**Kick-off: folding 16 L crop-spraying drone**

Growers and small spray contractors treat wet, steep or small plots that a tractor can't enter. They buy through farm dealers and carry the machine in a pickup. We want a battery-powered, folding drone that carries 16 L of spray liquid. Plan for 500 a year.

**Carrying and set-up**
- Folded: at most 1,000 x 650 x 650 mm.
- At most 25 kg without liquid and battery, so that one person can lift it.
- Ready to fly in 5 minutes by one person without tools.
- The folded parts stay put when it is tilted by 25 degrees.

**Flight**
- It takes the dealers' standard pack: 12 cells, 44.4 V, 22 Ah, 6.1 kg, 173 x 116 mm in plan, with a QS8 plug.
- Hovering at full load draws no more than 5,400 W.
- Peak lift is at least 1.5 times the full take-off weight.
- One pack empties one full tank at 2 L/min.
- The pilot sees ahead on a screen, and can tell the machine's heading at dusk.

**Spraying**
- Up to 8 L/min in total.
- Droplet size can be changed in flight without changing the flow.
- The filling opening is at least 80 mm wide, for pouring from a can.

**Environment**
- 0 to 40 °C, sun, dust, drifting crop chemicals, and hosing down after each day's work.

**Our means**
We have a general metal shop with assembly benches. Regular suppliers cover castings, welding, plastics and rubber, composites, printed parts, circuit boards, coatings, motors and standard parts.

---

## What 16 L does to the weight

I budget 16 kg for the empty machine. With 16 kg of liquid and the 6.1 kg pack, that makes 38 kg. My present estimate of the parts is 18.3 kg, still to be weighed, so I size the loads for 40.4 kg, or 396 N.

## Four large rotors

Hover power falls as rotor diameter grows.

| Option | At the brief's limits | Result |
|---|---|---|
| Four rotors, 900 mm | 4 x 30 A x 44.4 V = 5.33 kW at 38 kg | chosen |
| Four rotors, 762 mm | 5.33 x 900/762 = 6.3 kW | over 5.4 kW |
| Six rotors of the same total area | 735 mm each, six arms to fold and lock | more to set up |

Four rotors can't fly on after a motor failure. I chose them for fewer arms, but this hazard stays open. As it then falls, the flight controller keeps it inside a mapped field; how far away people must stay has to be worked out.

Open, the front and rear rotor axes on one side stand 950 mm apart, so the tips clear by 50 mm in plan.

| Per rotor | Needed | Available |
|---|---|---|
| Hover, 38 kg | 3.8 N m | 4.2 N m rated |
| Hover, 40.4 kg | 3.8 x (40.4/38) = 4.04 N m | 4.2 N m rated |
| Peak | 1.5 x 4.04 = 6.1 N m | 7 N m |

The motors are direct-drive outrunners of 100 rpm/V on two 6001 bearings. At 73 A each they draw 292 A together, and pumps and discs add 2 x (1.4 + 2.2) = 7 A; the QS8 socket bears 300 A for 10 s. That is too close, so the motor controllers' limit must come down before release: 1.5 times the weight needs only 73 x (6.1/7)^1.5 = 59 A each.

## Arms that cross

From pin to motor is 532 mm, and the lamp ends 68 mm beyond the motor. The hinges lie 337 mm apart along the body.

| Fold | Size | Result |
|---|---|---|
| Front arms forward, rear arms back | 337 + 2 x 600 = 1,537 mm long | too long |
| Crossing at one level | the folded rear tubes run into the front hinges | collides |
| Crossing at two levels | 863 x about 630 x 583 mm at most | chosen |

The rear hinges therefore stand 58 mm above the front ones. Each hinge root is bolted between two plates, and box rails of 20 x 54 mm join the two storeys.

At peak, one rotor lifts 396 x 1.73/4 = 171 N. That puts 171 x 0.511 = 87 N m on the hinge's butt joint. Where the 40 x 37 mm carbon tube leaves its head, the stress is 171 x 469/1,683 = 48 MPa.

## Locking without tools

A toggle latch at mid-height would have only half the 45 mm face as its lever: 87/0.0225 = 3.9 kN. I use a sleeve that slides over the joint and screws onto the root with an M48 x 1.5 thread. It grips all round, but takes nine turns.

Disc springs press each hinge's two friction washers with about 2 kN. One washer rubs on the hinge root, the other on the pin's smaller shoulder. With an assumed friction of 0.28, and if the pin does not turn with the arm, they hold 2,000 x 0.28 x (0.0061 + 0.0051) = 6.3 N m. A rear arm tilted by 25 degrees needs about 1.3 x 9.81 x sin 25° = 5.4 N m. If the pin turns, one washer gives only 2,000 x 0.28 x 0.0061 = 3.4 N m. Even with both, friction below 0.28 x 5.4/6.3 = 0.24 is too little, and wet washers can fall to that. The front arms also snap into clips on the rails. Each rear tube carries a strap that closes round the front arm's head below it, 300 mm from the rear pin. Even with no friction the arm pushes it sideways with only 5.4/0.30 = 18 N, and adds 18 x 0.037 = 0.7 N m to what the front arm's clip must hold. But the strap stands upright, and holds only once it leans: at 15 degrees its two sides together pull 18/sin 15° = 70 N, and the arm has swung 58 x tan 15° = 16 mm there. So it must be drawn tight.

## A tank hung between the rails

A tank wholly above the rails would need 16/(3.0 x 2.41) = 2.2 dm of height inside, and its cap would end near 670 mm. So a sump hangs between the rails, and the top stays at 535 mm. The filler neck is 90 mm wide inside. The battery sits behind the tank in a well of 179 x 119.5 mm.

## Droplets set by speed

A pressure nozzle ties droplet size to flow. I use two toothed discs of 62 mm, each on its own motor, so that speed sets the droplets. At 4 L/min and 8,500 rpm a disc needs 0.067 x 890 x 0.031² = 0.057 N m, and seal and air add about 0.008. The motor is rated at 0.075 N m. Each disc has its own 5 L/min pump.

The discs hang on stalks under the rear arms. A stalk folds through 117 degrees to lie along its arm, and leans about 21 degrees each way. Friction holds it.

## Pieces and how they are made

| Pieces | Material | Process and what it asks |
|---|---|---|
| Front plates; rear plates | 6061-T6; 7075-T6 | laser cut, drilled in a jig; the rear ones reach round the well |
| Rails, beam, stalks | 6063-T6 | sawn box section, drilled; the stalks also milled |
| Motor mounts, covers | 6063-T6 | sawn extrusions of constant section; the mounts are then milled |
| Hinge roots, heads | 6061-T6 | turned, then milled |
| Lock sleeves | 6061-T6 | fluted extrusion, turned and threaded |
| Hubs, clamp bars | 6061-T6 | milled from flat bar |
| Hinge pins, motor shafts | 420 stainless | turned, hardened, ground |
| Skids | 6061-T6 | tube bent in T4, aged to T6, coated |
| Blades, leg sockets | PA6-GF30 | moulded; thick roots are cored |
| Canopy, shells, rear cover | ASA | moulded; draft, 2.5 mm walls |
| Arm clips | PA6 | moulded |
| Tank | HDPE | rotation moulded in one hollow piece; turned necks welded in |
| Flat seals and pads | mostly EPDM; FKM at the liquid joints | die cut |

At 500 a year, moulding suits the covers because their screw posts come with the skin. A thermoformed canopy would need them glued on. Stators, magnet rings, bearings, carbon tubes, pumps, atomizer motors, avionics, camera, radar and straps are bought.

## Leads and hoses across the hinges

Two power leads and a signal cable run through each hollow root, past the tongue and along the tube to a controller under the motor. Slack inboard takes up the fold. The spray hoses run outside the rear arms and cross each hinge on its axis, so folding only twists them. The power board sits under a hood with a rubber seal at each end. Pulling the battery plug cuts every drive.

## Building and servicing

1. Bolt up the lower three plates, rails, roots and leg sockets; add skids and battery shelf, then the rear shell and the top plate.
2. Fit pumps, power board, hood, avionics and nose shell.
3. Lower in the tank, lay the hoses, close the covers.
4. Build each motor, fit it to its mount, then join mount, tube and head.
5. Hang the arms, lift canopy, tank and hood again to thread the leads through the seals and plug them in, check rotation, fit the blades and the tank cap.

Six screws free the canopy. Four free a motor controller on its cover, with enough lead to unplug it.

## Check against the brief

| Target | Verdict |
|---|---|
| 16 L | to be tested: measure a moulded tank |
| Folded size | met: 863 x 583 mm, and 566 mm wide with the stalks hanging; about 630 mm with them stowed, if the arms are folded fully |
| 25 kg empty | met: 18.3 kg estimated, though over my 16 kg budget |
| Standard pack and plug | met if the pack's corners are rounded by 3 mm or more: 1.8 mm free each side at the strap |
| 5,400 W hover | missed: 5.33 x (40.4/38)^1.5 = 5.8 kW; at 38 kg, 5.33 kW would pass by only 1% on an estimated 30 A, which has to be measured, in air of 40 °C too; at 40.4 kg it needs rotors of at least 900 x 5.84/5.4 = 973 mm, stronger motors, and arms swept beyond their present 34 degrees: longer ones would fold to 863 + 73/sin 34° = 994 mm, and more for the added weight. Would 5.8 kW do for the buyer? |
| Lift 1.5 times weight | 7/4.04 = 1.73 calculated, and still 1.5 with the motor controllers' limit lowered to 59 A; to be tested on a sagging pack |
| One tank per pack at 2 L/min | met by calculation: power falls from 6.2 to 3.1 kW as the tank empties, so 4.65 kW x 8 min = 620 Wh of 977 Wh |
| 8 L/min | to be tested: pumps and discs are rated for it, but each disc's 4 L/min passes an M5 port |
| Droplet size apart from flow | speed control provides it; sizes to be tested |
| 80 mm filling opening | met: 90 mm |
| 5 minutes, no tools | no tools needed; time to be tested |
| Stays folded at 25 degrees | friction alone leaves the rear arms in doubt, with 3.4 to 6.3 against 5.4 N m, so straps tie them to the front arms against 18 N sideways; straps, clips and the friction of stalks and blades to be tested |
| View ahead, heading at dusk | camera fitted, picture to be tested; but the radio is only a receiver, and a sender for the picture and the pilot's screen aren't in the model yet; heading: the arm lamps shine red on the left and green on the right, since four alike would leave it in doubt from behind, where the headlamps don't show; how far off they can be told apart is to be tested |
| Heat, chemicals, hosing | electronics sealed and gasketed, motors vented; to be tested |
| 500 a year | processes suit it; not costed |

Weak spots:
- **Weight.** The extra 2.3 kg costs hover power and leaves only 4% between hover and rated torque. The motors' heat in a full hover at 40 °C has to be measured; if it is too much, they must grow.
- **Opening order.** With both front arms open, both rear arms folded and no pack, the weight lies about (4.5 x 279 + 5.4 x 97 - 8.4 x 140)/18.3 = 33 mm ahead of the front hinges. On feet that end 24 mm ahead of them it would fall on its nose; these reach 108 mm. The masses are estimates, so the user must still open one side at a time, and how it stands has to be tested.
- **Blades.** I estimate them free of flutter to 4,600 rpm when moist. An unloaded rotor reaches about 4,400 at 44.4 V, and more on a freshly charged pack, so this needs a test. The motor controllers cap it at 4,000 rpm; peak lift needs 2,900 x (7/3.8)^0.5 = 3,940.
- **Obstacles.** A camera alone would leave them to the pilot's eye. A forward radar under the nose is there to stop it short of them; its range has to be tested.

## It still draws too much in hover, and may throw a blade

The hover power holds up its release until the buyer accepts 5.8 kW or the rotors grow; the model that follows doesn't have larger rotors, nor the motors and arms for them. The distance from people, still to be worked out, holds it up too, and so do the motor controllers' current limit, the missing picture sender and screen, and the tests of the blades, the radar and the straps.

design.py (build123d, millimetres) builds the pieces and their assembly, and ends with product, the parts list, where each made piece names the folder of its shop programs. Its other words: bodies: what moves as one, the first standing still; joins: how the copies of a body hold; joints: a tree, each at 0 in the pose drawn; stops: copies that meet at the end of a range; followers: pushed along until they touch; cables: drawn only; order: each copy with the way it comes from, and how far; show: about six seconds of the product at work; limbs: a latch, tab or flap that bends as part of its piece; carries: the load of its use; yearly: how many are made in a year; spec: the ratings, loads, sizes and flows of such a product; drives: what moves each axis; tools: tool points with their payload; balances: it walks, flies, swims or balances. Part 1 of 4:

FILE: design.py
"""Cross-folding 16 L crop sprayer with two disc atomizers, folded, its battery well empty. The nose points to -y."""
import contextlib
import functools
import math

from build123d import *


PITCH = {3: 0.5, 4: 0.7, 5: 0.8, 6: 1.0, 8: 1.25, 10: 1.5, 12: 1.75}
CLEAR = {3: 3.4, 4: 4.5, 5: 5.5, 6: 6.6}
UP, DOWN = (0, 0, 1), (0, 0, -1)
SIDES = (1, -1)


def hole(at, along, d, depth, **more):
    """A drilled hole; more: tap (with tap_depth), ream or countersink."""
    return dict(at=tuple(at), along=tuple(along), d=d, depth=depth, **more)


def tapped(at, along, m, length, through=False, pitch=None):
    """A metric thread of that length; a blind one is drilled three pitches deeper."""
    p = pitch or PITCH[m]
    return hole(at, along, round(m - p + 0.04, 1), length + (4 if through else 3) * p, tap=m, tap_depth=length + 2 * p * through, **({"pitch": p} if pitch else {}))


def polar(r, degrees):
    return r * math.cos(math.radians(degrees)), r * math.sin(math.radians(degrees))


def both(points):
    """The points and their mirror images across the centre plane."""
    return [(s * x, y) for s in SIDES for x, y in points]


def closed(half):
    """A whole outline from its +x half."""
    return [*half, *((-x, y) for x, y in reversed(half))]


# Frame: two plate sandwiches on two rails, the rear one a storey higher, and a beam over the front legs
PLATE_T, MID_T = 3, 4
RAIL_W, RAIL_H, RAIL_WALL, RAIL_X, RAIL_Y = 20, 54, 2, 126, (-122, 200)
Z_DECK = 326
Z_RAIL = Z_DECK + PLATE_T
Z_MID = Z_RAIL + RAIL_H
Z_REAR = Z_MID + MID_T
Z_TOP = Z_REAR + RAIL_H
Z_LID = Z_TOP + MID_T
FRONT_BOLTS, REAR_BOLTS = (-112, -74), (70, 106, 162, 188)
BACKING_W, BACKING_Y = 15, (60, 198)  # under each rail; spreads the pull of the rear screws to its webs
BEAM_Y, BEAM_X, BEAM_MITRE, BEAM_LEAD, BEAM_GROMMET = -229, 116, 24, (89, 366), (8, 5, RAIL_W)  # of the rails' section; the flight controller's harness passes through it
WELL_X, WELL_Y = 89.5, (100, 219.5)  # takes a 12S 22 Ah pack, 173 x 116 in plan, with corners of R 3 or more
PLATE_R, WELL_R = 4, {"rear deck": 20, "rear plate": 10}
FRONT_EAR = [(114, -100), (114, -64), (138, -64), (138, -134), (163.5, -166), (148.5, -189)]  # two diameters outside the root's screws
NOSE_DECK = [*FRONT_EAR, (130, -202), (130, -250), (82, -308), (58, -339)]
FRONT_PLATE = [*FRONT_EAR, (122, -202), (108, BEAM_Y - RAIL_W / 2)]
REAR_DECK = [(WELL_X + 4, WELL_Y[1] + 2.5), (WELL_X + 4, 131), (114, 131), (114, 60), (138, 60), (138, 124), (150, 142), (138, 162), (138, 232), (84, 274)]
REAR_PLATE = [(WELL_X, WELL_Y[1]), (WELL_X, 104), (140, 104), (140, 126), (150, 142), (138, 162), (138, 230), (84, 272)]
POWER_AT = (0, -167)
RADIO_WINDOW, PUMP_WINDOW = (-54, -300), (92, -196)  # leads come up here; under the power board the deck is shut
LEAD_WINDOW, WINDOW_LINING = (18, 12), 1  # each is lined with a grommet
DECK_WINDOWS = [(x, y, *LEAD_WINDOW) for x, y in (RADIO_WINDOW, *both([PUMP_WINDOW]))]
FRONT_WINDOWS = [(*POWER_AT, 146, 103)]
LEAD_SLOT = (110, 191, 16, 30)  # the battery leads pass down here
SHELF_W, SHELF_T, SHELF_R, SHELF_Z, SHELF_LIP, SHELF_FLANGE = 120, 3, 4, 250, 18, 26
SHELF_SCREWS = [(x, WELL_Y[1] + 18) for x in (-46, 0, 46)]
SHELF_WINDOW, SHELF_WINDOW_Z, SHELF_PAD, SHELF_PAD_X = (80, 80, 8), 315, (20, 108, 4), 48
FLOOR_WINDOW, FLOOR_WINDOW_YS = (68, 32, 8), (133, 193)
STIRRUP_Y, STIRRUP_W, STIRRUP_END = 164, 20, 113  # props the shelf and guides the pack's sides
STIRRUP_SCREWS, FLOOR_SCREWS = both([(105, STIRRUP_Y)]), both([(25, STIRRUP_Y)])
STRAP_T, STRAP_TOP, STRAP_TAIL = 1.2, 435, 170  # its tails close over the pack; in the empty well they lie folded back
PAD_YS, PAD_L, PAD_T = (-42, 38), 36, 10
ALONG_RAIL, ARM_LOOM_Z, PACK_LEAD_ZS, PACK_LEAD_D = 108, 372, (356.5, 346.5), 8.5
HOLDER_YS, HOLDER_W, HOLDER_T = (-85, 50), 14, 6
HOSE_YS, HOSE_DROP = (-40, 40), 17  # the hose hangs under the rail

# Arm hinges: the arm's axis is x, its butt joint lies at x = 0 and it folds toward +y
SWEEP = 34  # open arms point so far ahead of, or behind, the beam
FOLD = 90 + SWEEP
PIN_X, PIN_Y, PIN_D, PIN_HEAD = -21, 11, 8, 12
FRONT_PIN, REAR_PIN = (185.5, -183, Z_RAIL + RAIL_H / 2), (171, 154, Z_REAR + RAIL_H / 2)
ROOT_L, ROOT_D, ROOT_NECK, ROOT_BORE, ROOT_HOLLOW = 88, 58, 48, 30, 40
LOCK_D, LOCK_MINOR, LOCK_PITCH, LOCK_L = 48, 46.4, 1.5, 14  # M48 x 1.5
ROOT_SCREWS = [(x, y) for x in (-57, -72) for y in (6, -6)]
TONGUE_T, TONGUE_R, SPACER_T = 18, 9, 1.6
SLOT_PLAY, SLOT_X, CHEEK_R = 0.3, -45, 20.5  # the play lies on the side of the pin's head
SLOT_T = TONGUE_T + 2 * SPACER_T + SLOT_PLAY
SPOT_D, SPOT_Z = 13, 16
HEAD_D, HEAD_L, HEAD_BORE, HEAD_FLOOR = 45, 42, 28, 4
HEAD_PIN, HEAD_PIN_X = (4, 44), 24  # clocks the tube in the head
TUBE_D, TUBE_WALL, MOTOR_X = 40, 1.5, 511
SLEEVE_D, SLEEVE_LIP, SLEEVE_FLUTES, FLUTE_DEPTH = 55, 8, 14, 1.5
SLEEVE_L = LOCK_L + HEAD_L + SLEEVE_LIP
SLEEVE_RING, GLAND_D, GLAND_W, GLAND_X = (39, 2), 43.55, 2.6, SLEEVE_L - 3.1  # an O-ring drags on the tube, so that the sleeve stays where it is put
LOOM_D, LOOM_PITCH, LOOM_BYPASS = 5, 5.3, 17  # three leads pass round the tongue at this radius
COLLAR_X, COLLAR_W, COLLAR_T, COLLAR_TURN, HOSE_D = 261, 12, 3, 75, 8
ARM_STRAP_X, ARM_STRAP_W, ARM_STRAP_T = 274, 10, 3.6  # drawn wound up on the rear tube; for carrying, it closes round the front arm's head below
CLIP_Y, CLIP_W, CLIP_WALL, CLIP_WRAP, CLIP_EAR, RIVET_NUT = -42, 18, 4, 240, 10, (6, 9)  # each jaw spreads 2.9 under 22 N
CLIP_FOOT, CLIP_NECK, CLIP_WEB = 20, 12, 3
ROOT_OUT = [(LOCK_D / 2 - 1.2, 0), (LOCK_D / 2, -1.2), (LOCK_D / 2, -ROOT_NECK), (ROOT_D / 2 - 1, -ROOT_NECK), (ROOT_D / 2, -ROOT_NECK - 1), (ROOT_D / 2, -ROOT_L + 0.5), (ROOT_D / 2 - 0.5, -ROOT_L)]
ROOT_IN = [(ROOT_HOLLOW / 2 + 1, -ROOT_L), (ROOT_HOLLOW / 2, -ROOT_L + 1), (ROOT_HOLLOW / 2, -ROOT_NECK - 4), (ROOT_BORE / 2, -ROOT_NECK + 1), (ROOT_BORE / 2, -2), (ROOT_BORE / 2 + 2, 0)]
ROOT_HOLES = [tapped((x, y, s * RAIL_H / 2), (0, 0, -s), 4, 9, through=True) for s in SIDES for x, y in ROOT_SCREWS]
HEAD_OUT = [(HEAD_D / 2 - 0.5, HEAD_L), (HEAD_D / 2, HEAD_L - 0.5), (HEAD_D / 2, PIN_X - TONGUE_R)]
HEAD_IN = [(HEAD_BORE / 2, 0), (HEAD_BORE / 2, HEAD_FLOOR), (TUBE_D / 2 + 0.05, HEAD_FLOOR), (TUBE_D / 2 + 0.05, HEAD_L - 0.5), (TUBE_D / 2 + 0.55, HEAD_L)]
HEAD_HOLES = [hole((HEAD_PIN_X, 0, s * HEAD_D / 2), (0, 0, -s), HEAD_PIN[0] + 0.1, 4) for s in SIDES]
SLEEVE_IN = [(LOCK_D / 2 + 0.5, 0), (LOCK_D / 2, 0.5), (LOCK_D / 2, LOCK_L + 0.5), (LOCK_MINOR / 2, LOCK_L + 0.5), (LOCK_MINOR / 2, LOCK_L + 3), (HEAD_D / 2 + 0.1, LOCK_L + 3), (HEAD_D / 2 + 0.1, LOCK_L + HEAD_L), (TUBE_D / 2 + 0.2, LOCK_L + HEAD_L), (TUBE_D / 2 + 0.2, SLEEVE_L)]
SLEEVE_OUT = [(23, SLEEVE_L), (25.5, SLEEVE_L - 5), (25.5, SLEEVE_L - 8), (28, SLEEVE_L - 10.5), (28, 10.5), (25.8, 8.3), (25.8, 0.4), (25.4, 0)]
# The pin's shoulder (z = 0) presses the tongue and its two friction washers on one cheek; disc springs keep that up
PIN_SEAT = TONGUE_T / 2 + SPACER_T
PIN_L = PIN_SEAT + SPOT_Z - 0.7
PIN_OUT = [(PIN_HEAD / 2 - 0.5, 8), (PIN_HEAD / 2 - 0.015, 7.5), (PIN_HEAD / 2 - 0.015, 0), (PIN_D / 2 - 0.015, 0), (PIN_D / 2 - 0.015, 0.5 - PIN_L), (PIN_D / 2 - 0.5, -PIN_L)]
PIN_SPRINGS = (12, 5.2, 1.8, 1.9)
PIN_THREAD, PIN_WASHER = tapped((0, 0, PIN_OUT[-1][1]), UP, 5, 13), (12, 5.3, 3)

# Power unit: x outward along the arm, z up from the tube's axis, origin under the motor
MOUNT_X, MOUNT_TOP, MOUNT_FOOT, MOUNT_SIDE, MOUNT_WALL, TUBE_IN = (-88, 48), 44, -24, 23, 3.5, 40
MOUNT_BORE, WEB_R = 39, 22.5  # a closed ring, bored out for the tube; the wire chamber lies above its web
TUBE_END = MOUNT_X[0] + TUBE_IN
SEAT_END = TUBE_END + 5.5  # the liner's collar stops on this shoulder
LINER_RING, LINER_GLAND, LINER_BORES, CROSS_X = (37, 1.5), (37.6, 2), (34, 30.5), TUBE_END - 8  # two screws through mount and tube set the rotor upright
LINER_R, LINER_RING_X = TUBE_D / 2 - TUBE_WALL - 0.05, (TUBE_END + SEAT_END) / 2
LINER_OUT = [(LINER_R - 0.5, MOUNT_X[0]), (LINER_R, MOUNT_X[0] + 0.5), (LINER_R, TUBE_END), (TUBE_D / 2 - 0.05, TUBE_END), (TUBE_D / 2 - 0.05, SEAT_END)]
LINER_IN = [(LINER_BORES[1] / 2 + 1, SEAT_END), (LINER_BORES[1] / 2, SEAT_END - 1), (LINER_BORES[1] / 2, CROSS_X - 5), (LINER_BORES[0] / 2, CROSS_X - 7), (LINER_BORES[0] / 2, MOUNT_X[0])]
LINER_HOLES = [tapped((CROSS_X, s * LINER_R, 0), (0, -s, 0), 4, 3.5, through=True) for s in SIDES]
KEEL_Y, KEEL_ROOT = 9, -22  # the mount is a straight extrusion with a clamp keel
MOUNT_HALF = [(KEEL_Y, -30.5), (KEEL_Y, MOUNT_FOOT), (19, MOUNT_FOOT), (MOUNT_SIDE, -13.5), (MOUNT_SIDE, 20), (28, 27), (28, MOUNT_TOP)]
FLUTE_XS, FLUTE_ZS, FLUTE_W, FLUTE_FLOOR = (-44, -14, 16), (-22, 16), 5, MOUNT_SIDE - 0.8
CHAMBER_HALF = [(17, 13), (20, 13), (20, 21), (25, 28), (25, MOUNT_TOP - MOUNT_WALL)]
CLAMP_XS, CLAMP_Z, SLIT_W = (-80, -64), -26, 2
BAY_L, BAY_W, BAY_H, BAY_R = 77, 33, 15, 4
WEB_WINDOW, WEB_WINDOW_X = (60, 30, 6), -5  # the motor's screws and leads pass the web here
COVER_L, COVER_W, COVER_T, FIN_H, FIN_T, FIN_YS = 94, 38, 3, 4, 1.6, (-9.5, -4.5, 4.5, 9.5)
COVER_SCREWS = [(x, y) for x in (-43, 43) for y in (15, -15)]
SHEET_GASKET, GASKET_GAP = 1, 0.8  # free and fitted
COVER_Z = MOUNT_FOOT - GASKET_GAP
ESC_SIZE, ESC_T, ESC_SCREWS, ESC_SPACER, BOARD_T = (74, 31), 2, [(-23.5, 7), (23.5, 7), (26, -7)], (6, 3.2, 2.5), 1.6
FET_Y, THERMAL_PAD = 5.3, (38, 7, 3)  # the pad lies under the transistors only, clear of all solder joints
MOTOR_SCREWS = [(x, y) for x in (15, -15) for y in (10, -10)]
PHASE_HOLE, SHAFT_HOLE = (-27.6, 0, 9), 22
PHASE_GROMMET, LEAD_GROMMET = (PHASE_HOLE[2], 7, 13), (5, 3.5, 5)  # hole, bore, length
BRACKET_X, BRACKET_L, BRACKET_SCREWS = -72, 30, [(x, y) for x in (9, -9) for y in (14, -14)]
LENS_SCREW = (43.5, -10)
MOUNT_HOLES = [
    *(tapped((x, y, MOUNT_FOOT), UP, 3, 6) for x, y in COVER_SCREWS),
    *(hole((x, y, MOUNT_TOP), DOWN, CLEAR[4], 6) for x, y in MOTOR_SCREWS),
    hole((*PHASE_HOLE[:2], MOUNT_TOP), DOWN, PHASE_HOLE[2], 6), hole((0, 0, MOUNT_TOP), DOWN, SHAFT_HOLE, 6), hole((BRACKET_X, 0, MOUNT_TOP), DOWN, LEAD_GROMMET[0], 6),
    *(tapped((BRACKET_X + x, y, MOUNT_TOP), DOWN, 3, MOUNT_WALL, through=True) for x, y in BRACKET_SCREWS),
    *(h for x in CLAMP_XS for h in (hole((x, KEEL_Y, CLAMP_Z), (0, -1, 0), CLEAR[4], KEEL_Y - 0.8), tapped((x, -KEEL_Y, CLAMP_Z), (0, 1, 0), 4, KEEL_Y - SLIT_W / 2, through=True))),
    *(hole((CROSS_X, s * MOUNT_SIDE, 0), (0, -s, 0), 4.2, 4) for s in SIDES),
    *(tapped((LENS_SCREW[0], s * MOUNT_SIDE, LENS_SCREW[1]), (0, -s, 0), 3, 7, through=True) for s in SIDES)]
COVER_HOLES = [*(hole((x, y, 0), DOWN, CLEAR[3], COVER_T + 1) for x, y in COVER_SCREWS), *(tapped((x, y, 0), DOWN, 3, COVER_T, through=True) for x, y in ESC_SCREWS)]
CAP_T, CAP_PLUG = 1.5, 2
LENS_OUT = [(24, 0), (23.9, 3), (21, 3), (20, 9), (15, 17), (10, 20), (0, 20)]
LENS_IN = [(0, 17.8), (9.3, 17.8), (13.5, 15.3), (17.6, 8.4), (17.8, 0)]
LENS_SPIGOT, LENS_TAB, LAMP_D, LAMP_Z = 8, (20, 11), 34, 0
LENS_RIB = [(15.8, 19, 0.5, LAMP_Z), (15.3, 17.4, 0.7, 12.5)]  # inner and outer radius, half width, height
LENS_HOLES = [hole((s * 21, LENS_SCREW[1], LENS_SCREW[0] - MOUNT_X[1]), (-s, 0, 0), 3.1, 8.5) for s in SIDES]  # the tips of two screws reach into these

# Motor, 9620 outrunner of 100 rpm/V: z from the top of the mount
BEARING = (12, 28, 8)  # 6001
BEARING_ZS, BEARING_SEAT = (0.2, 29), BEARING[1] - 0.02
STATOR_D, STATOR_BORE, STATOR_Z, STATOR_H, STATOR_TEETH, COIL_H = 96, 40, 17, 20, 18, 4
RING_D, RING_BORE, RING_Z, MAGNET_BORE, POLES = 104, 100.8, (11, 42), 96.8, 20
BELL_TOP, BELL_VENTS, VENT_R, VENT_W, VENT_ARC = 51, 18, 47, 2.5, 11
CARRIER_OUT = [(19.5, 38.5), (20, 38), (20, STATOR_Z), (23, STATOR_Z), (23, 9.5), (51, 9.5), (51, 7.5), (33.5, 6), (33.5, 0.5), (33, 0)]
CARRIER_IN = [(14.4, 0), (BEARING_SEAT / 2, 0.4), (BEARING_SEAT / 2, BEARING_ZS[1] + BEARING[2]), (12, BEARING_ZS[1] + BEARING[2]), (12, 38.5)]
CARRIER_HOLES = [*(tapped((x, y, 0), UP, 4, 8) for x, y in MOTOR_SCREWS), hole((*PHASE_HOLE[:2], 0), UP, PHASE_HOLE[2], 11)]
BELL_OUT = [(46, BELL_TOP), (RING_D / 2, 45), (RING_D / 2, RING_Z[1]), (RING_BORE / 2 - 0.02, RING_Z[1]), (RING_BORE / 2 - 0.02, 39.6), (RING_BORE / 2 - 0.4, 39.2)]
BELL_UNDER = [(8.5, BELL_OUT[-1][1]), (8.5, BEARING_ZS[1] + BEARING[2])]
BELL_POCKETS = [(18, 48.6, 44), (18, 45, 47.5)]  # inner radius, outer radius, ceiling
BELL_IN = [(6, BELL_UNDER[-1][1]), (6, BELL_TOP - 2), (8.1, BELL_TOP - 2), (8.1, BELL_TOP)]
SHAFT_END = BEARING_ZS[0] + 0.5  # short of the lower bearing's face, so that the screw clamps both inner rings
SHAFT_OUT = [(4.5, BELL_TOP + 6), (4.98, BELL_TOP + 5.5), (4.98, BELL_TOP), (8, BELL_TOP), (8, BELL_TOP - 2), (6.015, BELL_TOP - 2), (6.015, 38), (5.995, 37.5), (5.995, SHAFT_END + 0.5), (5.5, SHAFT_END)]
SHAFT_THREAD = tapped((0, 0, SHAFT_END), UP, 5, 11)
WASHER_M4 = (9, 4.3, 0.8)
WIDE_WASHERS = {4: (12, 4.3, 1), 5: (15, 5.3, 1.2), 6: (18, 6.4, 1.6)}  # ISO 7093

# Folding propeller, 35 inch: z from the top of the bell, the two blade bolts on y
BOLT_Y, BOSS_D, HUB_H, HUB_BLOCK, HUB_TOP, HUB_SEAT = 35, 31, 10, (30, 34), 15, 9
HUB_BORE = 14
HUB_SCREWS = [(x, y) for x in (9.5, -9.5) for y in (9.5, -9.5)]
BELL_HOLES = [tapped((x, y, BELL_TOP), DOWN, 4, 12, through=True) for x, y in HUB_SCREWS]
HUB_HOLES = [*(tapped((0, s * BOLT_Y, HUB_H), DOWN, 6, HUB_H, through=True) for s in SIDES), *(hole((x, y, HUB_SEAT), DOWN, CLEAR[4], HUB_SEAT + 1) for x, y in HUB_SCREWS), hole((0, 0, HUB_TOP), DOWN, 9.8, HUB_TOP + 2, ream=10)]
EYE_T, WASHER_T, WASHER_D, BUSH_D = 9, 1, 28, 10
BLADE_RING, BLADE_GLAND, BLADE_GAP = (20, 2), 1.4, 0.2  # an O-ring in the hub presses the washers on the blade
BUSH_L = EYE_T + 2 * WASHER_T + BLADE_GAP
BAR_T, BAR_H, BAR_W, BAR_BEVEL, BAR_SEAT = 3, 6.5, 14, 1.2, (10.5, 4.5)  # the bolts' seats: diameter, height
BAR_HOLES = [hole((0, s * BOLT_Y, BAR_SEAT[1]), DOWN, 6.2, BAR_SEAT[1] + 1) for s in SIDES]
# station from the bolt, leading edge, trailing edge, pitch angle, thickness, thickness of the edges
BLADE_ROWS = [(4, 12, -12, 0, 8.2, 5.5), (18, 11.5, -13, 1, 7.5, 6.2), (34, 14, -19, 9, 6.2, 4.2), (56, 22, -28, 16, 6.2, 1.8), (82, 27, -35, 17, 6.3, 0.9), (110, 29, -40, 16, 6.3, 0.9), (135, 29, -41, 14.5, 6.3, 0.9), (165, 28.5, -38, 13, 6.2, 0.9),
              (205, 27, -32, 11, 5.8, 0.9), (250, 24.5, -26, 9.5, 5.1, 0.9), (295, 22, -22, 8, 4.3, 0.9), (340, 19.5, -18.5, 7, 3.5, 0.9), (382, 16, -15, 6, 2.7, 0.9), (403, 12, -11, 6, 2.2, 0.9), (415, 8, -7, 6, 1.7, 0.9)]
CAMBER, DROOP = 0.045, 0.015
CORE_W, CORE_Z, CORE_R, CORE_YS, CORE_END = 2, -0.4, 10.3, (6, 0, -6), 38  # grooves core the eye and the cuff from below, along the load

# Stalk: it hangs along -z from its pivot, which lies on y
PIVOT_Z, CHEEK_Y, BRACKET_T = 17, (28, 37), 6.5
BRACKET_OUT = [(-20, MOUNT_TOP), (CHEEK_Y[0], MOUNT_TOP), (CHEEK_Y[0], 3), (CHEEK_Y[1] - 3, 3), (CHEEK_Y[1], 6), (CHEEK_Y[1], MOUNT_TOP), (CHEEK_Y[1] - 4, MOUNT_TOP + BRACKET_T), (-20, MOUNT_TOP + BRACKET_T)]
KINK = 27
STOP_R, STOP_D, STOP_L, STALK_RANGE = 12.5, 6, 14, (-KINK, 90)  # from the working stop, where the disc is level, to stowed along the arm
FRICTION_WASHER, DISC_SPRING = (18, 6.3, 1), (18, 6.2, 0.8, 0.95)  # the spring is 1.4 high when free, and gives 780 N
BRACKET_HOLES = [*(hole((x, y, MOUNT_TOP + BRACKET_T), DOWN, CLEAR[3], BRACKET_T + 1) for x, y in BRACKET_SCREWS), hole((0, 0, MOUNT_TOP + BRACKET_T), DOWN, LEAD_GROMMET[0], BRACKET_T + 1), tapped((0, CHEEK_Y[1], PIVOT_Z), (0, -1, 0), 6, CHEEK_Y[1] - CHEEK_Y[0], through=True), hole((0, CHEEK_Y[1], PIVOT_Z + STOP_R), (0, -1, 0), 5.8, 12, ream=STOP_D - 0.02)]
KNUCKLE_D, KNUCKLE_T, LUG_T, LEAN_Z, LUG_L, GROOVE_DEPTH = 36, 20, 12, -36, 43, 5
STALK_W, STALK_H, STALK_WALL, STALK_Z = 32, 26, 2, (-170, -24)  # a box tube
STALK_WINDOWS = [[(s * y, -56 + s * z) for y, z in ((-9, 10), (7, 10), (-9, -7))] for s in SIDES]  # two triangles with a strut between them
WHEEL_D, WHEEL_H, WHEEL_LOBES, WHEEL_STUD = 32, 5, 10, 35
LUG_W = STALK_W - 2 * STALK_WALL - 0.1
STALK_BOLT, STALK_EXIT, LID_LEAD = 11, -80, -9
TOP_D, TOP_T, TANG = 44, 5, (10, STALK_H - 2 * STALK_WALL - 0.1, 16)
TOP_SCREWS = [polar(17.5, a) for a in (90, 270)]
# Atomizer: z from the top of its lid
HOUSING_Z, FIN_ZS, FIN_GAP, FIN_ROOT = (-TOP_T, -46), [-22 - 3.5 * k for k in range(6)], 2, 39
SPRAY_MOTOR, SPRAY_SHAFT, DISC_SHAFT, SPRAY_FLOOR, SEAL = (28, 36), 6, 4, 4, (12, 3)
PORT_X, PORT_Z, PORT_FLAT, PASSAGE_R, PASSAGE_D = 21, -12, -20, 16.8, 3.5  # the elbow's ring seals on a flat, which runs from the top down to PORT_FLAT
GUARD_SCREWS, SPRAY_SCREWS = [polar(PASSAGE_R, a) for a in (60, 180, 300)], [polar(11, a) for a in (90, 270)]
HOUSING_OUT = [(21.5, HOUSING_Z[0]), (22, HOUSING_Z[0] - 0.5), (22, HOUSING_Z[1] + 0.5), (21.5, HOUSING_Z[1])]
HOUSING_IN = [(SEAL[0] / 2, HOUSING_Z[1]), (SEAL[0] / 2, HOUSING_Z[1] + SPRAY_FLOOR), (SPRAY_MOTOR[0] / 2 + 0.05, HOUSING_Z[1] + SPRAY_FLOOR), (SPRAY_MOTOR[0] / 2 + 0.05, HOUSING_Z[0] - 0.5), (SPRAY_MOTOR[0] / 2 + 0.55, HOUSING_Z[0])]
HOUSING_HOLES = [hole((PASSAGE_R, 0, HOUSING_Z[1]), UP, PASSAGE_D, PORT_Z - HOUSING_Z[1] + 0.5), hole((PORT_X, 0, PORT_Z), (-1, 0, 0), 4.2, 4.9, tap=5, tap_depth=3.7),
                 *(tapped((x, y, HOUSING_Z[0]), DOWN, 3, 7) for x, y in TOP_SCREWS), *(tapped((x, y, HOUSING_Z[1]), UP, 3, 7) for x, y in GUARD_SCREWS), *(hole((x, y, HOUSING_Z[1]), UP, CLEAR[3], SPRAY_FLOOR + 1, countersink=6.9) for x, y in SPRAY_SCREWS)]
GUARD = [(6.5, 0), (23, 0), (23.3, -7), (35, -7), (44, -19), (44, -21), (42.5, -21), (34, -9), (21.3, -9), (21, -2), (6.5, -2)]
# A trough in the guard leads the liquid inward, and a tube round the shaft lays it on the disc all round the hub
FEED_TUBE = [(5.8, 0), (7.3, 0), (7, -22.5), (5.6, -22.5)]
TROUGH_W, TROUGH_H, TROUGH_WALL, KEYHOLE_R, KEYHOLE_BAND = 3.6, 4, 1.5, 6.3, 2
DISC_Z, DISC_D, DISC_T, DISC_TEETH, TOOTH, DISC_RIBS, DISC_RIB, DISC_HUB = -70, 62, 1.8, 30, (2, 2.5, 3), 12, (9, 27), (9, 6)  # the spray leaves 3 below the guard's rim

# Skids
SKID_D, SKID_WALL, SKID_R, SKID_X, SPLAY, SKID_Z = 22, 1.5, 48, 157, 8, 18
SKID_PATH = [(BEAM_Y, 275), (-375, SKID_Z), (-230, SKID_Z), (-44, 102), (110, 102), (213, SKID_Z), (356, SKID_Z), (233, 328)]  # the front feet reach so far forward that it stands with only its front arms open
FOOT_YS, FOOT_L, FOOT_RIBS, FOOT_RIB, FOOT_WALL = (-268, 259), 48, 4, 6, 3
SOCKET_H, SOCKET_WALL, SOCKET_T, SOCKET_BOLT, SOCKET_PLAY = 36, 3.5, 5, -22, 0.5
SOCKET_SLIT, GUSSET = (1.5, 28), (8, 2.5, -32, 24)  # the cross bolt draws the slits shut; gussets: y, thickness, reach, height
SOCKET_SIDE, SOCKET_INNER = [(-10, 19.5), (-10, -19.5)], [(-22, 0), (-42, 0)]  # in front, the inner screws go through the beam
SOCKET_SCREWS = SOCKET_SIDE + SOCKET_INNER

# Tank: faces of the +x half as (point, outward normal)
TANK_WALL, TANK_R, TANK_Y, TANK_SEAT = 3, 20, -11, Z_MID + PAD_T
TANK_UPPER = [((0, -149, 0), (0, -1, 0)), ((0, 98, 0), (0, 1, 0)), ((0, 0, TANK_SEAT), DOWN), ((153, 0, 0), (1, 0, 0)), ((153, 0, 462), (1, 0, 1))]
TANK_LOWER = [((0, -96, TANK_SEAT), (0, -40, -1)), ((0, 96, TANK_SEAT), (0, 60, -1)), ((100, 0, 0), (1, 0, 0)), ((100, 0, 158), (1, 0, -4)), ((0, 0, 143), DOWN), ((0, 0, 450), UP)]
TANK_TOP, TANK_CROWN = 535, 600  # the top is level in front, and curves down to the rear at this radius
TANK_RECESS = (104, 4, 500, 7)  # width, depth, lower edge, width of its sloping rim
CAP_AT, CAP_TILT, NECK_D, NECK_TOP, NECK_FOOT = (-80, TANK_Y, 568), 14, 104, -5, -29  # thread M104 x 3
NECK_FLARE, NECK_BLEND, NECK_THREAD, TANK_SEAM = -70, 5, 15, (1.2, 0.4)  # the mould's seam: width, height
CAP_H, CAP_WALL, CAP_LID, CAP_LUG, CAP_GRIP, CAP_RINGS, VENT_D = 19.5, 4, 3, (13, 41, 2.4), 0.7, (27, 46), 12
NECK_RING_T, NECK_RING_GRIP, NECK_RING_SLOT = 2.6, 1, (34, 4.5)
TETHER_T, TETHER_W, TETHER_X, TETHER_EYE, TETHER_RS, TETHER_DIP = 2, 14, -70, 26, (16, 30), 15  # a loop that rises over the cap and dips back to its eye
OUTLET_D, OUTLET_Z, OUTLET_L, OUTLET_PORTS = 60, 122, 16, [(0, 11), (0, -11)]  # thread M60 x 2
INSERT_D, INSERT_L, TANK_FLOAT = 10, 12, 8  # the rails' holes let the screws float by 1 each way
FOOT_BOSS = (20, 16, 12)  # flange, hole in the tank, spigot; spin-welded into holes that a jig places
STRAINER_NUT, TEE_THREAD = 6, 16  # the strainer screws onto the tee, inside the cap
OUTLET_OUT = [(34, 14), (35, 13), (35, -9), (34, -10)]
OUTLET_MINOR, OUTLET_RELIEF = OUTLET_D - 2.16, OUTLET_D + 0.6
OUTLET_IN = [(0, 0), (OUTLET_MINOR / 2, 0), (OUTLET_MINOR / 2, 0.1), (OUTLET_RELIEF / 2, 0.1), (OUTLET_RELIEF / 2, 6), (OUTLET_D / 2, 6), (OUTLET_D / 2, 13.5), (OUTLET_D / 2 + 0.5, 14)]
OUTLET_HOLES = [tapped((*OUTLET_PORTS[0], -10), UP, 12, 10, through=True, pitch=1.5), tapped((*OUTLET_PORTS[1], -10), UP, 8, 10, through=True)]
GASKET_T, OUTLET_GASKET_T, OUTLET_SEAT, NECK_WALL, NECK_SPIGOT = 2.5, 5, 4.4, 7, 5  # both necks are spin-welded into the tank
CAP_MINOR, CAP_RELIEF = NECK_D - 3.2, NECK_D + 0.6

# Covers
WALL = 2.5
# y, ridge z, valley z, hump x and z, foot of the flank x and z, ledge z at x = 138, wing z at x = 185
CANOPY_ROWS = [(-148, 487, 477, 74, 481, 118, 436, 424, 412), (-175, 481, 473, 77, 474, 118, 426, 416, 408), (-205, 470, 464, 80, 461, 118, 411, 402, 394), (-235, 454, 450, 82, 442, 117, 392, 378, 360),
               (-265, 434, 431, 82, 417, 117, 375, 361, 345), (-295, 408, 405, 78, 392, 117, 358, 345, 330), (-325, 376, 374, 70, 366, 117, 340, 328, 312), (-356, 338, 337, 64, 333, 117, 312, 300, 286)]
CANOPY_BACK = -152
CANOPY_RIM = [(53, -352, 330), (89, -312, 348), (137.5, -250, 351), (137, -212, 389)]
WING = [(137, -212, 389), (167, -176, 398), (161, CANOPY_BACK, 404)]
CANOPY_LEAN, CANOPY_SCREWS = 10, [(58, -330, Z_RAIL), (126, -247, Z_RAIL), (128, -162, Z_REAR)]
BOSS_OUT, BOSS_BORE, BOSS_FLOOR = 9.6, 6, 4.5
NOSE_FLOOR, NOSE_BACK, NOSE_BELT = 264, -247, 310
NOSE_CHIN = [(50, -310), (72, -288), (112, -256)]
NOSE_POSTS = [(34, -300), (78, -272)]
CAMERA_BAR, CAMERA_AT, CAMERA_SCREWS, LAMP_X = (98, 28, 26), (0, -319, 291), (-22, 22), 33
RADAR, RADAR_Y, RADAR_SCREWS, RADAR_LEAD = (60, 20, 44), -296, (-20, 20), (-290, 5)  # it hangs under the nose and looks ahead; its lead's hole: y, diameter
NOTCH_X, NOTCH_Z = 52, 309
ANTENNA_AT, ANTENNA_STUB, ANTENNA_L = (84, -316, 317), 27, 96
REAR_RIM, REAR_TOP, REAR_LEAN = Z_LID + 1, 471, 14
REAR_OUTLINE = [(146, 100), (146, 237), (89, 285)]
FUNNEL_LEAN = 16
REAR_SCREWS = [*both([(131, 116), (64, 258)]), (-114, 212)]
SHELL_FRONT, SHELL_POSTS = 207, both([(80, 254)])
PLUG_AT, PLUG_SIZE, PLUG_EARS = (116, 202), (16, 36), 24  # QS8
FLAP_X, FLAP_T, FLAP_SIZE, FLAP_STRAP, FLAP_Z, FLAP_GRIP = 103.5, 2, (36, 20), 8, 24, 0.3
BEZEL_W, BEZEL_T = 2.5, 1

# Electrics and pumps
POWER_SIZE, POWER_T, POWER_POSTS, POST_H = (116, 70), 2.4, [(x, y) for x in (54, -54) for y in (31, -31)], 10
POWER_PLUGS = {"front right": (-24.5, -5), "rear right": (-24.5, 11), "rear left": (24.5, 11), "front left": (24.5, -5)}  # XT90, plus outboard; each arm's signal plug lies in line, at SIGNAL_X
SIGNAL_X, XT90_PITCH, BATTERY_PADS, PUMP_PLUGS = 6.5, 11, [(16, 26), (36, 26)], both([(43, -29)])
CONTROL_PLUG, METER_PLUG, FLOAT_PLUG, LAMP_PLUG, BOARD_R, BATTERY_LEAD = (42, -10), (-42, -14), (-34, -16), (9.5, -7), 3.5, 6.5
ESC_SUPPLY, ESC_SIGNAL, ESC_PHASES, ESC_LAMP, ESC_SPRAY = [(-32.3, 10), (-32.3, -10)], (-32.5, 0), [(x, 12.2) for x in (-12.5, 0, 12.5)], (32, 11.3), (33, -5)
SUPPLY_LEAD, PHASE_LEAD = 4.2, 3.2  # the tails of 5.5 and 4 mm bullet sockets
# A hood shuts the power board in: it stands on a foam gasket, and wedges a rubber seal with all the leads into each end
HOOD_SIZE, HOOD_TOP, HOOD_WALL, HOOD_LEAN, HOOD_LIP, HOOD_GASKET = (140, 84), 393, 2, 3, 4, (2, 1.3)  # gasket: free, fitted
HOOD_Z, HOOD_EAR, SEAL_T, SEAL_GRIP = Z_RAIL + HOOD_GASKET[1], (9, 3), 5, 0.5
HOOD_SCREWS = [(x, POWER_AT[1] + y) for x in (50, -50) for y in (46, -46)]
SEAL_PITCH, REAR_ENTRY, FRONT_ENTRY, CONTROL_ENTRY = 7, POWER_AT[1] + BATTERY_PADS[0][1], -166, POWER_AT[1] + CONTROL_PLUG[1]
SMALL_LEADS = {"pump": (354, 3.5), "meter": (360, 3), "float": (366, 3)}  # height in the seal, diameter
PUMP_AT, PUMP_SCREWS, PUMP_SIZE = (56, -162), [(x, y) for x in (22, -22) for y in (27, -27)], (92, 46)
PUMP_INLET = (34, 0, -49)
METER_AT, METER_SCREWS = (0, -232), [(0, 14), (0, -14)]
AVIONICS_Y, DAMPER_T, DAMPER = -266, 3, (106, 40)
CONTROLLER, RECEIVER, SATELLITE = (72, 46, 20), (30, 42, 14), (44, 16)
RECEIVER_X, SATELLITE_Y = -57, -314  # the compass lies in the tip of the nose, far from all heavy leads

ARMS = {"front right": dict(pin=FRONT_PIN, side=-1, rear=False, fold=FOLD, rotor=2, blades=(2.7, 1), sleeve=185),
        "front left": dict(pin=FRONT_PIN, side=1, rear=False, fold=FOLD, rotor=3, blades=(3, 0.7), sleeve=185),
        "rear right": dict(pin=REAR_PIN, side=-1, rear=True, fold=120, rotor=-3, blades=(-6.5, -9.5), sleeve=COLLAR_X - SLEEVE_L, stalk=-16, lean=5),
        "rear left": dict(pin=REAR_PIN, side=1, rear=True, fold=122.3, rotor=9, blades=(-7.5, -11), sleeve=COLLAR_X - SLEEVE_L, stalk=-19, lean=12)}


# ---------------------------------------------------------------- features that the pieces share
def turned(profile, axis=Axis.Z):
    """The solid that a profile of (radius, place along the axis) sweeps."""
    points = [(r, 0, z) if axis == Axis.Z else (z, r, 0) for r, z in profile]
    return Solid.revolve(Face(Wire.make_polygon(points)), 360, axis)


def rod(d, length, at=(0, 0, 0), along=UP):
    return Solid.make_cylinder(d / 2, length, Plane(origin=at, z_dir=along))


def block(x, y, z):
    """A box between the given pairs of coordinates."""
    return Solid.make_box(abs(x[1] - x[0]), abs(y[1] - y[0]), abs(z[1] - z[0]), Plane((min(x), min(y), min(z))))


def drill(holes):
    """Cuts the listed holes in the piece that is being built."""
    for h in holes:
        r = h.get("ream", h["d"]) / 2
        mouth = [(h["tap"] / 2, 0), (h["tap"] / 2, h["tap_depth"]), (r, h["tap_depth"])] if "tap" in h else [(r, 0)]
        if "countersink" in h:
            mouth = [(h["countersink"] / 2, 0), (r, h["countersink"] / 2 - r)]
        cutter = turned([(0, 0), *mouth, (r, h["depth"]), (0, h["depth"] + 0.6 * r)])
        add(Plane(origin=h["at"], z_dir=h["along"]).location * cutter, mode=Mode.SUBTRACT)


def facet(a, b, lean):
    """The face through the edge a to b (anticlockwise from above) that leans inward going up."""
    a, edge = Vector(a), Vector(b) - Vector(a)
    out = Vector(edge.Y, -edge.X, 0).normalized()
    return a, edge.cross(Vector(UP) - out * math.tan(math.radians(lean))).normalized()


def faceted(faces, inset=0.0, radius=0.0, mirrored=True):
    """The convex solid behind the faces (and their mirror images), each moved in by inset."""
    solid = block((-400, 400), (-500, 500), (0, 800))
    for point, normal in faces:
        point, normal = Vector(point), Vector(normal).normalized()
        for s in SIDES if mirrored and abs(normal.X) > 1e-6 else (1,):
            n = Vector(s * normal.X, normal.Y, normal.Z)
            solid = solid.split(Plane(origin=Vector(s * point.X, point.Y, point.Z) - n * inset, z_dir=n), keep=Keep.BOTTOM)
    solid = solid.solids()[0]
    return solid.fillet(radius, solid.edges()) if radius else solid


def across(profile, width=400):
    """A side profile of (y, z), drawn out across the aircraft."""
    return Solid.extrude(Face(Wire.make_polygon([(-width, y, z) for y, z in profile])), (2 * width, 0, 0))


def boss(x, y, z, height, d0, draft=0.5):
    """A drafted post that grows wider from z on; height may be negative."""
    r = d0 / 2
    return Pos(x, y, z) * turned([(0, 0), (r, 0), (r + abs(height) * math.tan(math.radians(draft)), height), (0, height)])


def arm_frames(arm):
    """Where an arm's root and the arm itself lie, and the sense in which it folds."""
    x, y, z = arm["pin"]
    sense = arm["side"] * (-1 if arm["rear"] else 1)
    heading = 90 - arm["side"] * 90 - sense * SWEEP
    root, folded = (Pos(arm["side"] * x, y, z) * Rot(0, 0, heading + sense * a) * Pos(-PIN_X, -sense * PIN_Y, 0) for a in (0, arm["fold"]))
    return root, folded, sense


def spot(place, *point):
    """A point of a placed piece, in the frame of the product."""
    return tuple(round(v, 3) for v in (place * Pos(*point)).position)


def root_screws(rear):
    return [spot(arm_frames(arm)[0], x, y, 0)[:2] for arm in ARMS.values() if arm["rear"] == rear for x, y in ROOT_SCREWS]


def skid_point(y, z):
    return Vector(SKID_X - (z - SKID_Z) * math.tan(math.radians(SPLAY)), y, z)


def skid_corners():
    corners = [skid_point(*p) for p in SKID_PATH]
    return [Vector(corners[0].X, corners[0].Y, Z_DECK), *corners, Vector(corners[-1].X, corners[-1].Y, Z_MID)]


def socket_screws(rear, screws=SOCKET_SCREWS):
    leg = skid_corners()[-1 if rear else 0]
    return both([(leg.X + x, leg.Y + y) for x, y in screws])


# ---------------------------------------------------------------- frame
PUMP_NUTS = both([(PUMP_AT[0] + x, PUMP_AT[1] + y) for x, y in PUMP_SCREWS])


def plate_holes(name):
    """The holes of a frame plate: those that the laser cuts as (x, y, d), and those that are drilled."""
    rails = lambda ys: both([(RAIL_X, y) for y in ys])
    plain = lambda points, m: [(x, y, CLEAR[m]) for x, y in points]
    thread = lambda points, m, t: [tapped((x, y, t), DOWN, m, t, through=True) for x, y in points]
    sunk = lambda points, up: [hole((x, y, MID_T * up), DOWN if up else UP, CLEAR[4], MID_T + 1, countersink=9.2) for x, y in points]
    if name == "nose deck":
        meter = [(METER_AT[0] + x, METER_AT[1] + y) for x, y in METER_SCREWS]
        posts = [(POWER_AT[0] + x, POWER_AT[1] + y) for x, y in POWER_POSTS]
        return (plain(root_screws(False) + rails(FRONT_BOLTS) + socket_screws(False), 4) + plain(both(NOSE_POSTS), 3),
                thread(both([p[:2] for p in CANOPY_SCREWS[:2]]) + posts + meter + HOOD_SCREWS, 3, PLATE_T) + [hole((x, y, PLATE_T), DOWN, RIVET_NUT[0], PLATE_T + 1) for x, y in PUMP_NUTS])
    if name == "front plate":
        return plain(rails(FRONT_BOLTS) + socket_screws(False, SOCKET_INNER), 4), sunk(root_screws(False), True) + thread(both([CANOPY_SCREWS[2][:2]]), 3, MID_T)
    if name == "rear deck":
        return plain(SHELL_POSTS, 4), sunk(root_screws(True), False) + sunk(socket_screws(True) + SHELF_SCREWS + STIRRUP_SCREWS, True) + thread(rails(REAR_BOLTS), 4, MID_T)
    ears = [(PLUG_AT[0], PLUG_AT[1] + s * PLUG_EARS) for s in SIDES]
    return plain(root_screws(True) + SHELL_POSTS, 4), thread(REAR_SCREWS + ears, 3, MID_T)


def plate_sketch(half, windows, cut, first_r=PLATE_R):
    with BuildSketch() as sketch:
        Polygon(*closed(half)[::-1] if half[0][1] > half[-1][1] else closed(half), align=None)
        corners = [(v.X, v.Y) for v in sketch.vertices()]
        first = lambda v: math.dist((abs(v.X), v.Y), half[0]) < 0.01
        fillet(sketch.vertices().filter_by(first), first_r)
        fillet(sketch.vertices().filter_by(lambda v: (v.X, v.Y) in corners), PLATE_R)
        for x, y, w, h in windows:
            with Locations((x, y)):
                RectangleRounded(w, h, PLATE_R, mode=Mode.SUBTRACT)
        for x, y, d in cut:
            with Locations((x, y)):
                Circle(d / 2, mode=Mode.SUBTRACT)
    return sketch.sketch


PLATES = {"nose deck": (NOSE_DECK, DECK_WINDOWS, PLATE_T), "front plate": (FRONT_PLATE, FRONT_WINDOWS, MID_T),
          "rear deck": (REAR_DECK, [LEAD_SLOT], MID_T), "rear plate": (REAR_PLATE, [(*PLUG_AT, 12, 30)], MID_T)}


def frame_plate(name):
    half, windows, thickness = PLATES[name]
    cut, drilled = plate_holes(name)
    with BuildPart() as part:
        extrude(plate_sketch(half, windows, cut, WELL_R.get(name, PLATE_R)), thickness, dir=UP)
        drill(drilled)
    return part.part


def make_nose_deck():
    return frame_plate("nose deck")


def make_front_plate():
    return frame_plate("front plate")


def make_rear_deck():
    return frame_plate("rear deck")


def make_rear_plate():
    return frame_plate("rear plate")


CLIP_SCREWS = [CLIP_Y + s * (CLIP_W + CLIP_EAR) / 2 for s in SIDES]
RAIL_BOLTS = [*((y, CLEAR[4]) for y in FRONT_BOLTS + REAR_BOLTS), (TANK_Y, TANK_FLOAT)]
RAIL_HOLES = [*(hole((0, y, s * RAIL_H / 2), (0, 0, -s), d, RAIL_WALL + 1) for y, d in RAIL_BOLTS for s in SIDES),
              *(hole((s * RAIL_W / 2, y, 0), (-s, 0, 0), RIVET_NUT[0], RAIL_WALL + 1) for s in SIDES for y in CLIP_SCREWS)]


def make_side_rail():
    with BuildPart() as part:
        with BuildSketch(Plane.XZ.offset(-RAIL_Y[1])):
            Rectangle(RAIL_W, RAIL_H)
            Rectangle(RAIL_W - 2 * RAIL_WALL, RAIL_H - 2 * RAIL_WALL, mode=Mode.SUBTRACT)
        extrude(amount=RAIL_Y[1] - RAIL_Y[0])
        drill(RAIL_HOLES)
    return part.part


BEAM_HOLES = [*(hole((x, 0, s * RAIL_H / 2), (0, 0, -s), CLEAR[4], RAIL_WALL + 1) for x, _ in socket_screws(False, SOCKET_INNER) for s in SIDES),
              *(hole((BEAM_LEAD[0], s * RAIL_W / 2, BEAM_LEAD[1] - FRONT_PIN[2]), (0, -s, 0), BEAM_GROMMET[0], RAIL_WALL + 1) for s in SIDES)]


def make_cross_beam():
    """Ties the two front legs together, and the deck over them to the front plate; mitred to pass under the canopy."""
    mitre = RAIL_H / 2 * math.tan(math.radians(BEAM_MITRE))
    with BuildPart() as part:
        with BuildSketch(Plane.XZ):
            Polygon(*closed([(BEAM_X + mitre, -RAIL_H / 2), (BEAM_X - mitre, RAIL_H / 2)]), align=None)
        extrude(amount=RAIL_W / 2, both=True)
        Box(3 * BEAM_X, RAIL_W - 2 * RAIL_WALL, RAIL_H - 2 * RAIL_WALL, mode=Mode.SUBTRACT)
        drill(BEAM_HOLES)
    return part.part


def make_backing_bar():
    with BuildPart() as part:
        with BuildSketch():
            with Locations((0, sum(BACKING_Y) / 2)):
                RectangleRounded(BACKING_W, BACKING_Y[1] - BACKING_Y[0], 3)
            with Locations(*((0, y) for y in REAR_BOLTS)):
                Circle(CLEAR[4] / 2, mode=Mode.SUBTRACT)
        extrude(amount=MID_T)
    return part.part


def make_loom_holder():
    """Stuck to the inboard face of a rail (x away from it, y upward); the leads are pushed in through its slits."""
    x, z = RAIL_X - RAIL_W / 2 - ALONG_RAIL, Z_RAIL + RAIL_H / 2
    with BuildPart() as part:
        with BuildSketch():
            Rectangle(HOLDER_W, RAIL_H - 1, align=(Align.MIN, Align.CENTER))
            for middle, length, d in ((ARM_LOOM_Z, 2 * LOOM_PITCH, LOOM_D), (sum(PACK_LEAD_ZS) / 2, PACK_LEAD_ZS[0] - PACK_LEAD_ZS[1], PACK_LEAD_D)):
                with Locations((x, middle - z)):
                    SlotCenterToCenter(length, d, rotation=90, mode=Mode.SUBTRACT)
                    Rectangle(HOLDER_W, 3, align=(Align.MIN, Align.CENTER), mode=Mode.SUBTRACT)
        extrude(amount=HOLDER_T)
    return part.part


def make_hose_holder():
    """Stuck under a rail (y upward); the hose is pushed in through its slit."""
    with BuildPart() as part:
        with BuildSketch():
            Rectangle(RAIL_W - 2, HOSE_DROP + HOSE_D, align=(Align.CENTER, Align.MAX))
            with Locations((0, -HOSE_DROP)):
                Circle(HOSE_D / 2, mode=Mode.SUBTRACT)
                Rectangle(RAIL_W, 3, align=(Align.MIN, Align.CENTER), mode=Mode.SUBTRACT)
        extrude(amount=HOLDER_T)
    return part.part


SHELF_HOLES = [*(hole((x, y, Z_MID), DOWN, CLEAR[4], SHELF_T + 1) for x, y in SHELF_SCREWS), *(hole((x, y, SHELF_Z), DOWN, CLEAR[4], SHELF_T + 1) for x, y in FLOOR_SCREWS)]

def make_battery_shelf():
    """Hangs behind the well and carries the pack; its lip keeps the pack off the tank."""
    mid = SHELF_T / 2
    front, back = WELL_Y[0] - mid, WELL_Y[1] + mid
    with BuildPart() as part:
        with BuildSketch(Plane.YZ):
            with BuildLine() as line:
                FilletPolyline((front, SHELF_Z + SHELF_LIP), (front, SHELF_Z - mid), (back, SHELF_Z - mid), (back, Z_MID - mid), (back + SHELF_FLANGE, Z_MID - mid), radius=SHELF_R + mid)
            trace(line.line, SHELF_T)
        extrude(amount=SHELF_W / 2, both=True)
        with BuildSketch(Plane.XZ.offset(-back)):
            with Locations((0, SHELF_WINDOW_Z)):
                RectangleRounded(*SHELF_WINDOW)
        extrude(amount=SHELF_T, both=True, mode=Mode.SUBTRACT)
        with BuildSketch(Plane.XY.offset(SHELF_Z)):
            with Locations(*((0, y) for y in FLOOR_WINDOW_YS)):
                RectangleRounded(*FLOOR_WINDOW)
        extrude(amount=-SHELF_T, mode=Mode.SUBTRACT)
        drill(SHELF_HOLES)
    return part.part


STIRRUP_Z = SHELF_Z - SHELF_T - STRAP_T
STIRRUP_HOLES = [hole((x, 0, z), DOWN, CLEAR[4], SHELF_T + 1) for screws, z in ((STIRRUP_SCREWS, Z_MID), (FLOOR_SCREWS, STIRRUP_Z)) for x, _ in screws]


def make_shelf_stirrup():
    mid = SHELF_T / 2
    with BuildPart() as part:
        with BuildSketch(Plane.XZ):
            with BuildLine() as line:
                half = [(STIRRUP_END, Z_MID - mid), (WELL_X + mid, Z_MID - mid), (WELL_X + mid, STIRRUP_Z - mid)]
                FilletPolyline(*closed(half), radius=SHELF_R + mid)
            trace(line.line, SHELF_T)
        extrude(amount=STIRRUP_W / 2, both=True)
        drill(STIRRUP_HOLES)
    return part.part


def make_pack_strap():
    """Clamped between shelf and stirrup."""
    mid = STRAP_T / 2
    with BuildPart() as part:
        with BuildSketch(Plane.XZ):
            with BuildLine() as line:
                FilletPolyline(*closed([(WELL_X - mid, STRAP_TOP), (WELL_X - mid, STIRRUP_Z + mid)]), radius=SHELF_R - mid)
            trace(line.line, STRAP_T)
            with Locations(*both([(WELL_X - STRAP_T, STRAP_TOP)])):
                Rectangle(2 * STRAP_T, STRAP_TAIL, align=(Align.CENTER, Align.MAX))
        extrude(amount=STIRRUP_W / 2, both=True)
        drill([hole((x, 0, STIRRUP_Z), UP, CLEAR[4], 2) for x, _ in FLOOR_SCREWS])
    return part.part


def pad(w, length, thickness, r=3):
    with BuildPart() as part:
        with BuildSketch():
            RectangleRounded(w, length, r)
        extrude(amount=thickness)
    return part.part


def make_shelf_pad():
    return pad(*SHELF_PAD)


def make_tank_pad():
    return pad(RAIL_W, PAD_L, PAD_T)


CLIP_REACH = FRONT_PIN[0] + PIN_Y - RAIL_X - RAIL_W / 2
CLIP_R = TUBE_D / 2 + 0.1 + CLIP_WALL / 2
CLIP_HOLES = [hole((y - CLIP_Y, 0, CLIP_WALL), DOWN, CLEAR[4], CLIP_WALL + 1) for y in CLIP_SCREWS]


def clip_moulding():
    neck = CLIP_REACH - CLIP_R
    with BuildPart() as part:
        with BuildSketch(Plane.YZ):
            with Locations((0, CLIP_REACH)):
                SlotArc(Edge.make_three_point_arc(*(polar(CLIP_R, -90 + k * CLIP_WRAP / 2) for k in (-1, 0, 1))), CLIP_WALL)
            Polygon(*closed([(CLIP_FOOT / 2, 1), (CLIP_NECK / 2, neck)]), align=None)
            Polygon(*closed([(CLIP_FOOT / 2 - CLIP_WEB - 0.5, CLIP_WALL), (CLIP_NECK / 2 - CLIP_WEB, neck - CLIP_WALL / 2)]), align=None, mode=Mode.SUBTRACT)
        extrude(amount=CLIP_W / 2, both=True, taper=0.7)
        with BuildSketch(Plane.YZ):
            Rectangle(CLIP_FOOT + 1, CLIP_WALL, align=(Align.CENTER, Align.MIN))
        extrude(amount=CLIP_W / 2 + CLIP_EAR + 1, both=True, taper=0.5)
    return part.part


def make_arm_clip():
    """A nylon clip on the rail (z outward, x along it) whose jaws snap round the folded front arm."""
    with BuildPart() as part:
        add(clip_moulding())
        drill(CLIP_HOLES)
    return part.part


def make_left_skid():
    with BuildPart() as part:
        with BuildLine() as path:
            for piece in rounded_path(skid_corners(), SKID_R):
                Line(*piece) if len(piece) == 2 else ThreePointArc(*piece)
        with BuildSketch(Plane(origin=skid_corners()[0], z_dir=DOWN)):
            Circle(SKID_D / 2)
            Circle(SKID_D / 2 - SKID_WALL, mode=Mode.SUBTRACT)
        sweep(path=path.wire())
        drill(skid_holes(1))
    return part.part


def skid_holes(side):
    return [hole((side * c.X, c.Y - SKID_D / 2, c.Z + SOCKET_BOLT), (0, 1, 0), CLEAR[4], SKID_D + 1) for c in (skid_corners()[0], skid_corners()[-1])]


def rounded_path(corners, radius):
    """Straights (two points) and bends (three) along the corners."""
    corners = [Vector(c) for c in corners]
    pieces, last = [], corners[0]
    for a, b, c in zip(corners, corners[1:], corners[2:]):
        u, v = (b - a).normalized(), (c - b).normalized()
        half = math.radians(u.get_angle(v)) / 2
        if half < 1e-3:
            continue
        start, end = b - u * radius * math.tan(half), b + v * radius * math.tan(half)
        pieces += [(last, start), (start, b + (v - u).normalized() * radius * (1 / math.cos(half) - 1), end)]
        last = end
    return [*pieces, (last, corners[-1])]


def make_right_skid():
    with BuildPart() as part:
        add(make_left_skid().mirror(Plane.YZ))
    return part.part


def make_foot():
    step, r = (FOOT_L - FOOT_RIB) / (FOOT_RIBS - 1), SKID_D / 2
    ribs = [p for k in range(FOOT_RIBS) for z in [k * step - FOOT_L / 2] for p in ((r + FOOT_WALL, z), (SKID_Z, z + 1), (SKID_Z, z + FOOT_RIB - 1), (r + FOOT_WALL, z + FOOT_RIB))]
    with BuildPart() as part:
        add(turned([(r - 0.3, -FOOT_L / 2), *ribs, (r - 0.3, FOOT_L / 2)], Axis.X))
    return part.part


SOCKET_R = (SKID_D + SOCKET_PLAY) / 2 + SOCKET_WALL
SOCKET_SEAT = SOCKET_R + 0.03
SOCKET_HOLES = [hole((0, 0, -SOCKET_H), UP, SKID_D + SOCKET_PLAY, SOCKET_H + 2, countersink=SKID_D + 2.5), hole((0, -SOCKET_R - 1, SOCKET_BOLT), (0, 1, 0), 5, 2 * SOCKET_R + 3)]


def socket_moulding():
    with BuildPart() as part:
        with BuildSketch():
            Circle(SOCKET_R + 0.6)
            with Locations(*SOCKET_SCREWS):
                Circle(6)
            make_hull()
        extrude(amount=-SOCKET_T, taper=2)
        add(boss(0, 0, -SOCKET_H, SOCKET_H - 1, 2 * SOCKET_R - 0.2))
        y, thick, reach, high = GUSSET
        for s in SIDES:
            side = [(reach, 1 - SOCKET_T), (-y, 1 - SOCKET_T), (-y, -SOCKET_T - high), (reach, -SOCKET_T)]
            add(Solid.make_loft([Wire.make_polygon([(x, s * y + k * (thick / 2 + 0.01 * (z + SOCKET_T)), z) for x, z in side]) for k in SIDES], ruled=True))
        add(boss(0, 0, 0, -SOCKET_H, SKID_D - 1.2), mode=Mode.SUBTRACT)
        with BuildSketch(Plane.YZ):
            with Locations((0, -SOCKET_H)):
                Trapezoid(SOCKET_SLIT[0] + 0.5, SOCKET_SLIT[1], 89.4, align=(Align.CENTER, Align.MIN))
        extrude(amount=SOCKET_R + 1, both=True, mode=Mode.SUBTRACT)
        drill([hole((x, y, 0), DOWN, CLEAR[4], SOCKET_T + 1) for x, y in SOCKET_SCREWS])
    return part.part


def make_leg_socket():
    with BuildPart() as part:
        add(socket_moulding())
        drill(SOCKET_HOLES)
    return part.part


# ---------------------------------------------------------------- arms
def cheek_relief():
    """What the arm head sweeps when it folds."""
    with BuildSketch() as sketch:
        with Locations((PIN_X, PIN_Y)):
            Rectangle(40, 30, align=(Align.MIN, Align.MIN))
            Circle(CHEEK_R, mode=Mode.SUBTRACT)
            with Locations((CHEEK_R + 6, 0)):
                Circle(6)  # the cutter's run-out
    return sketch.sketch
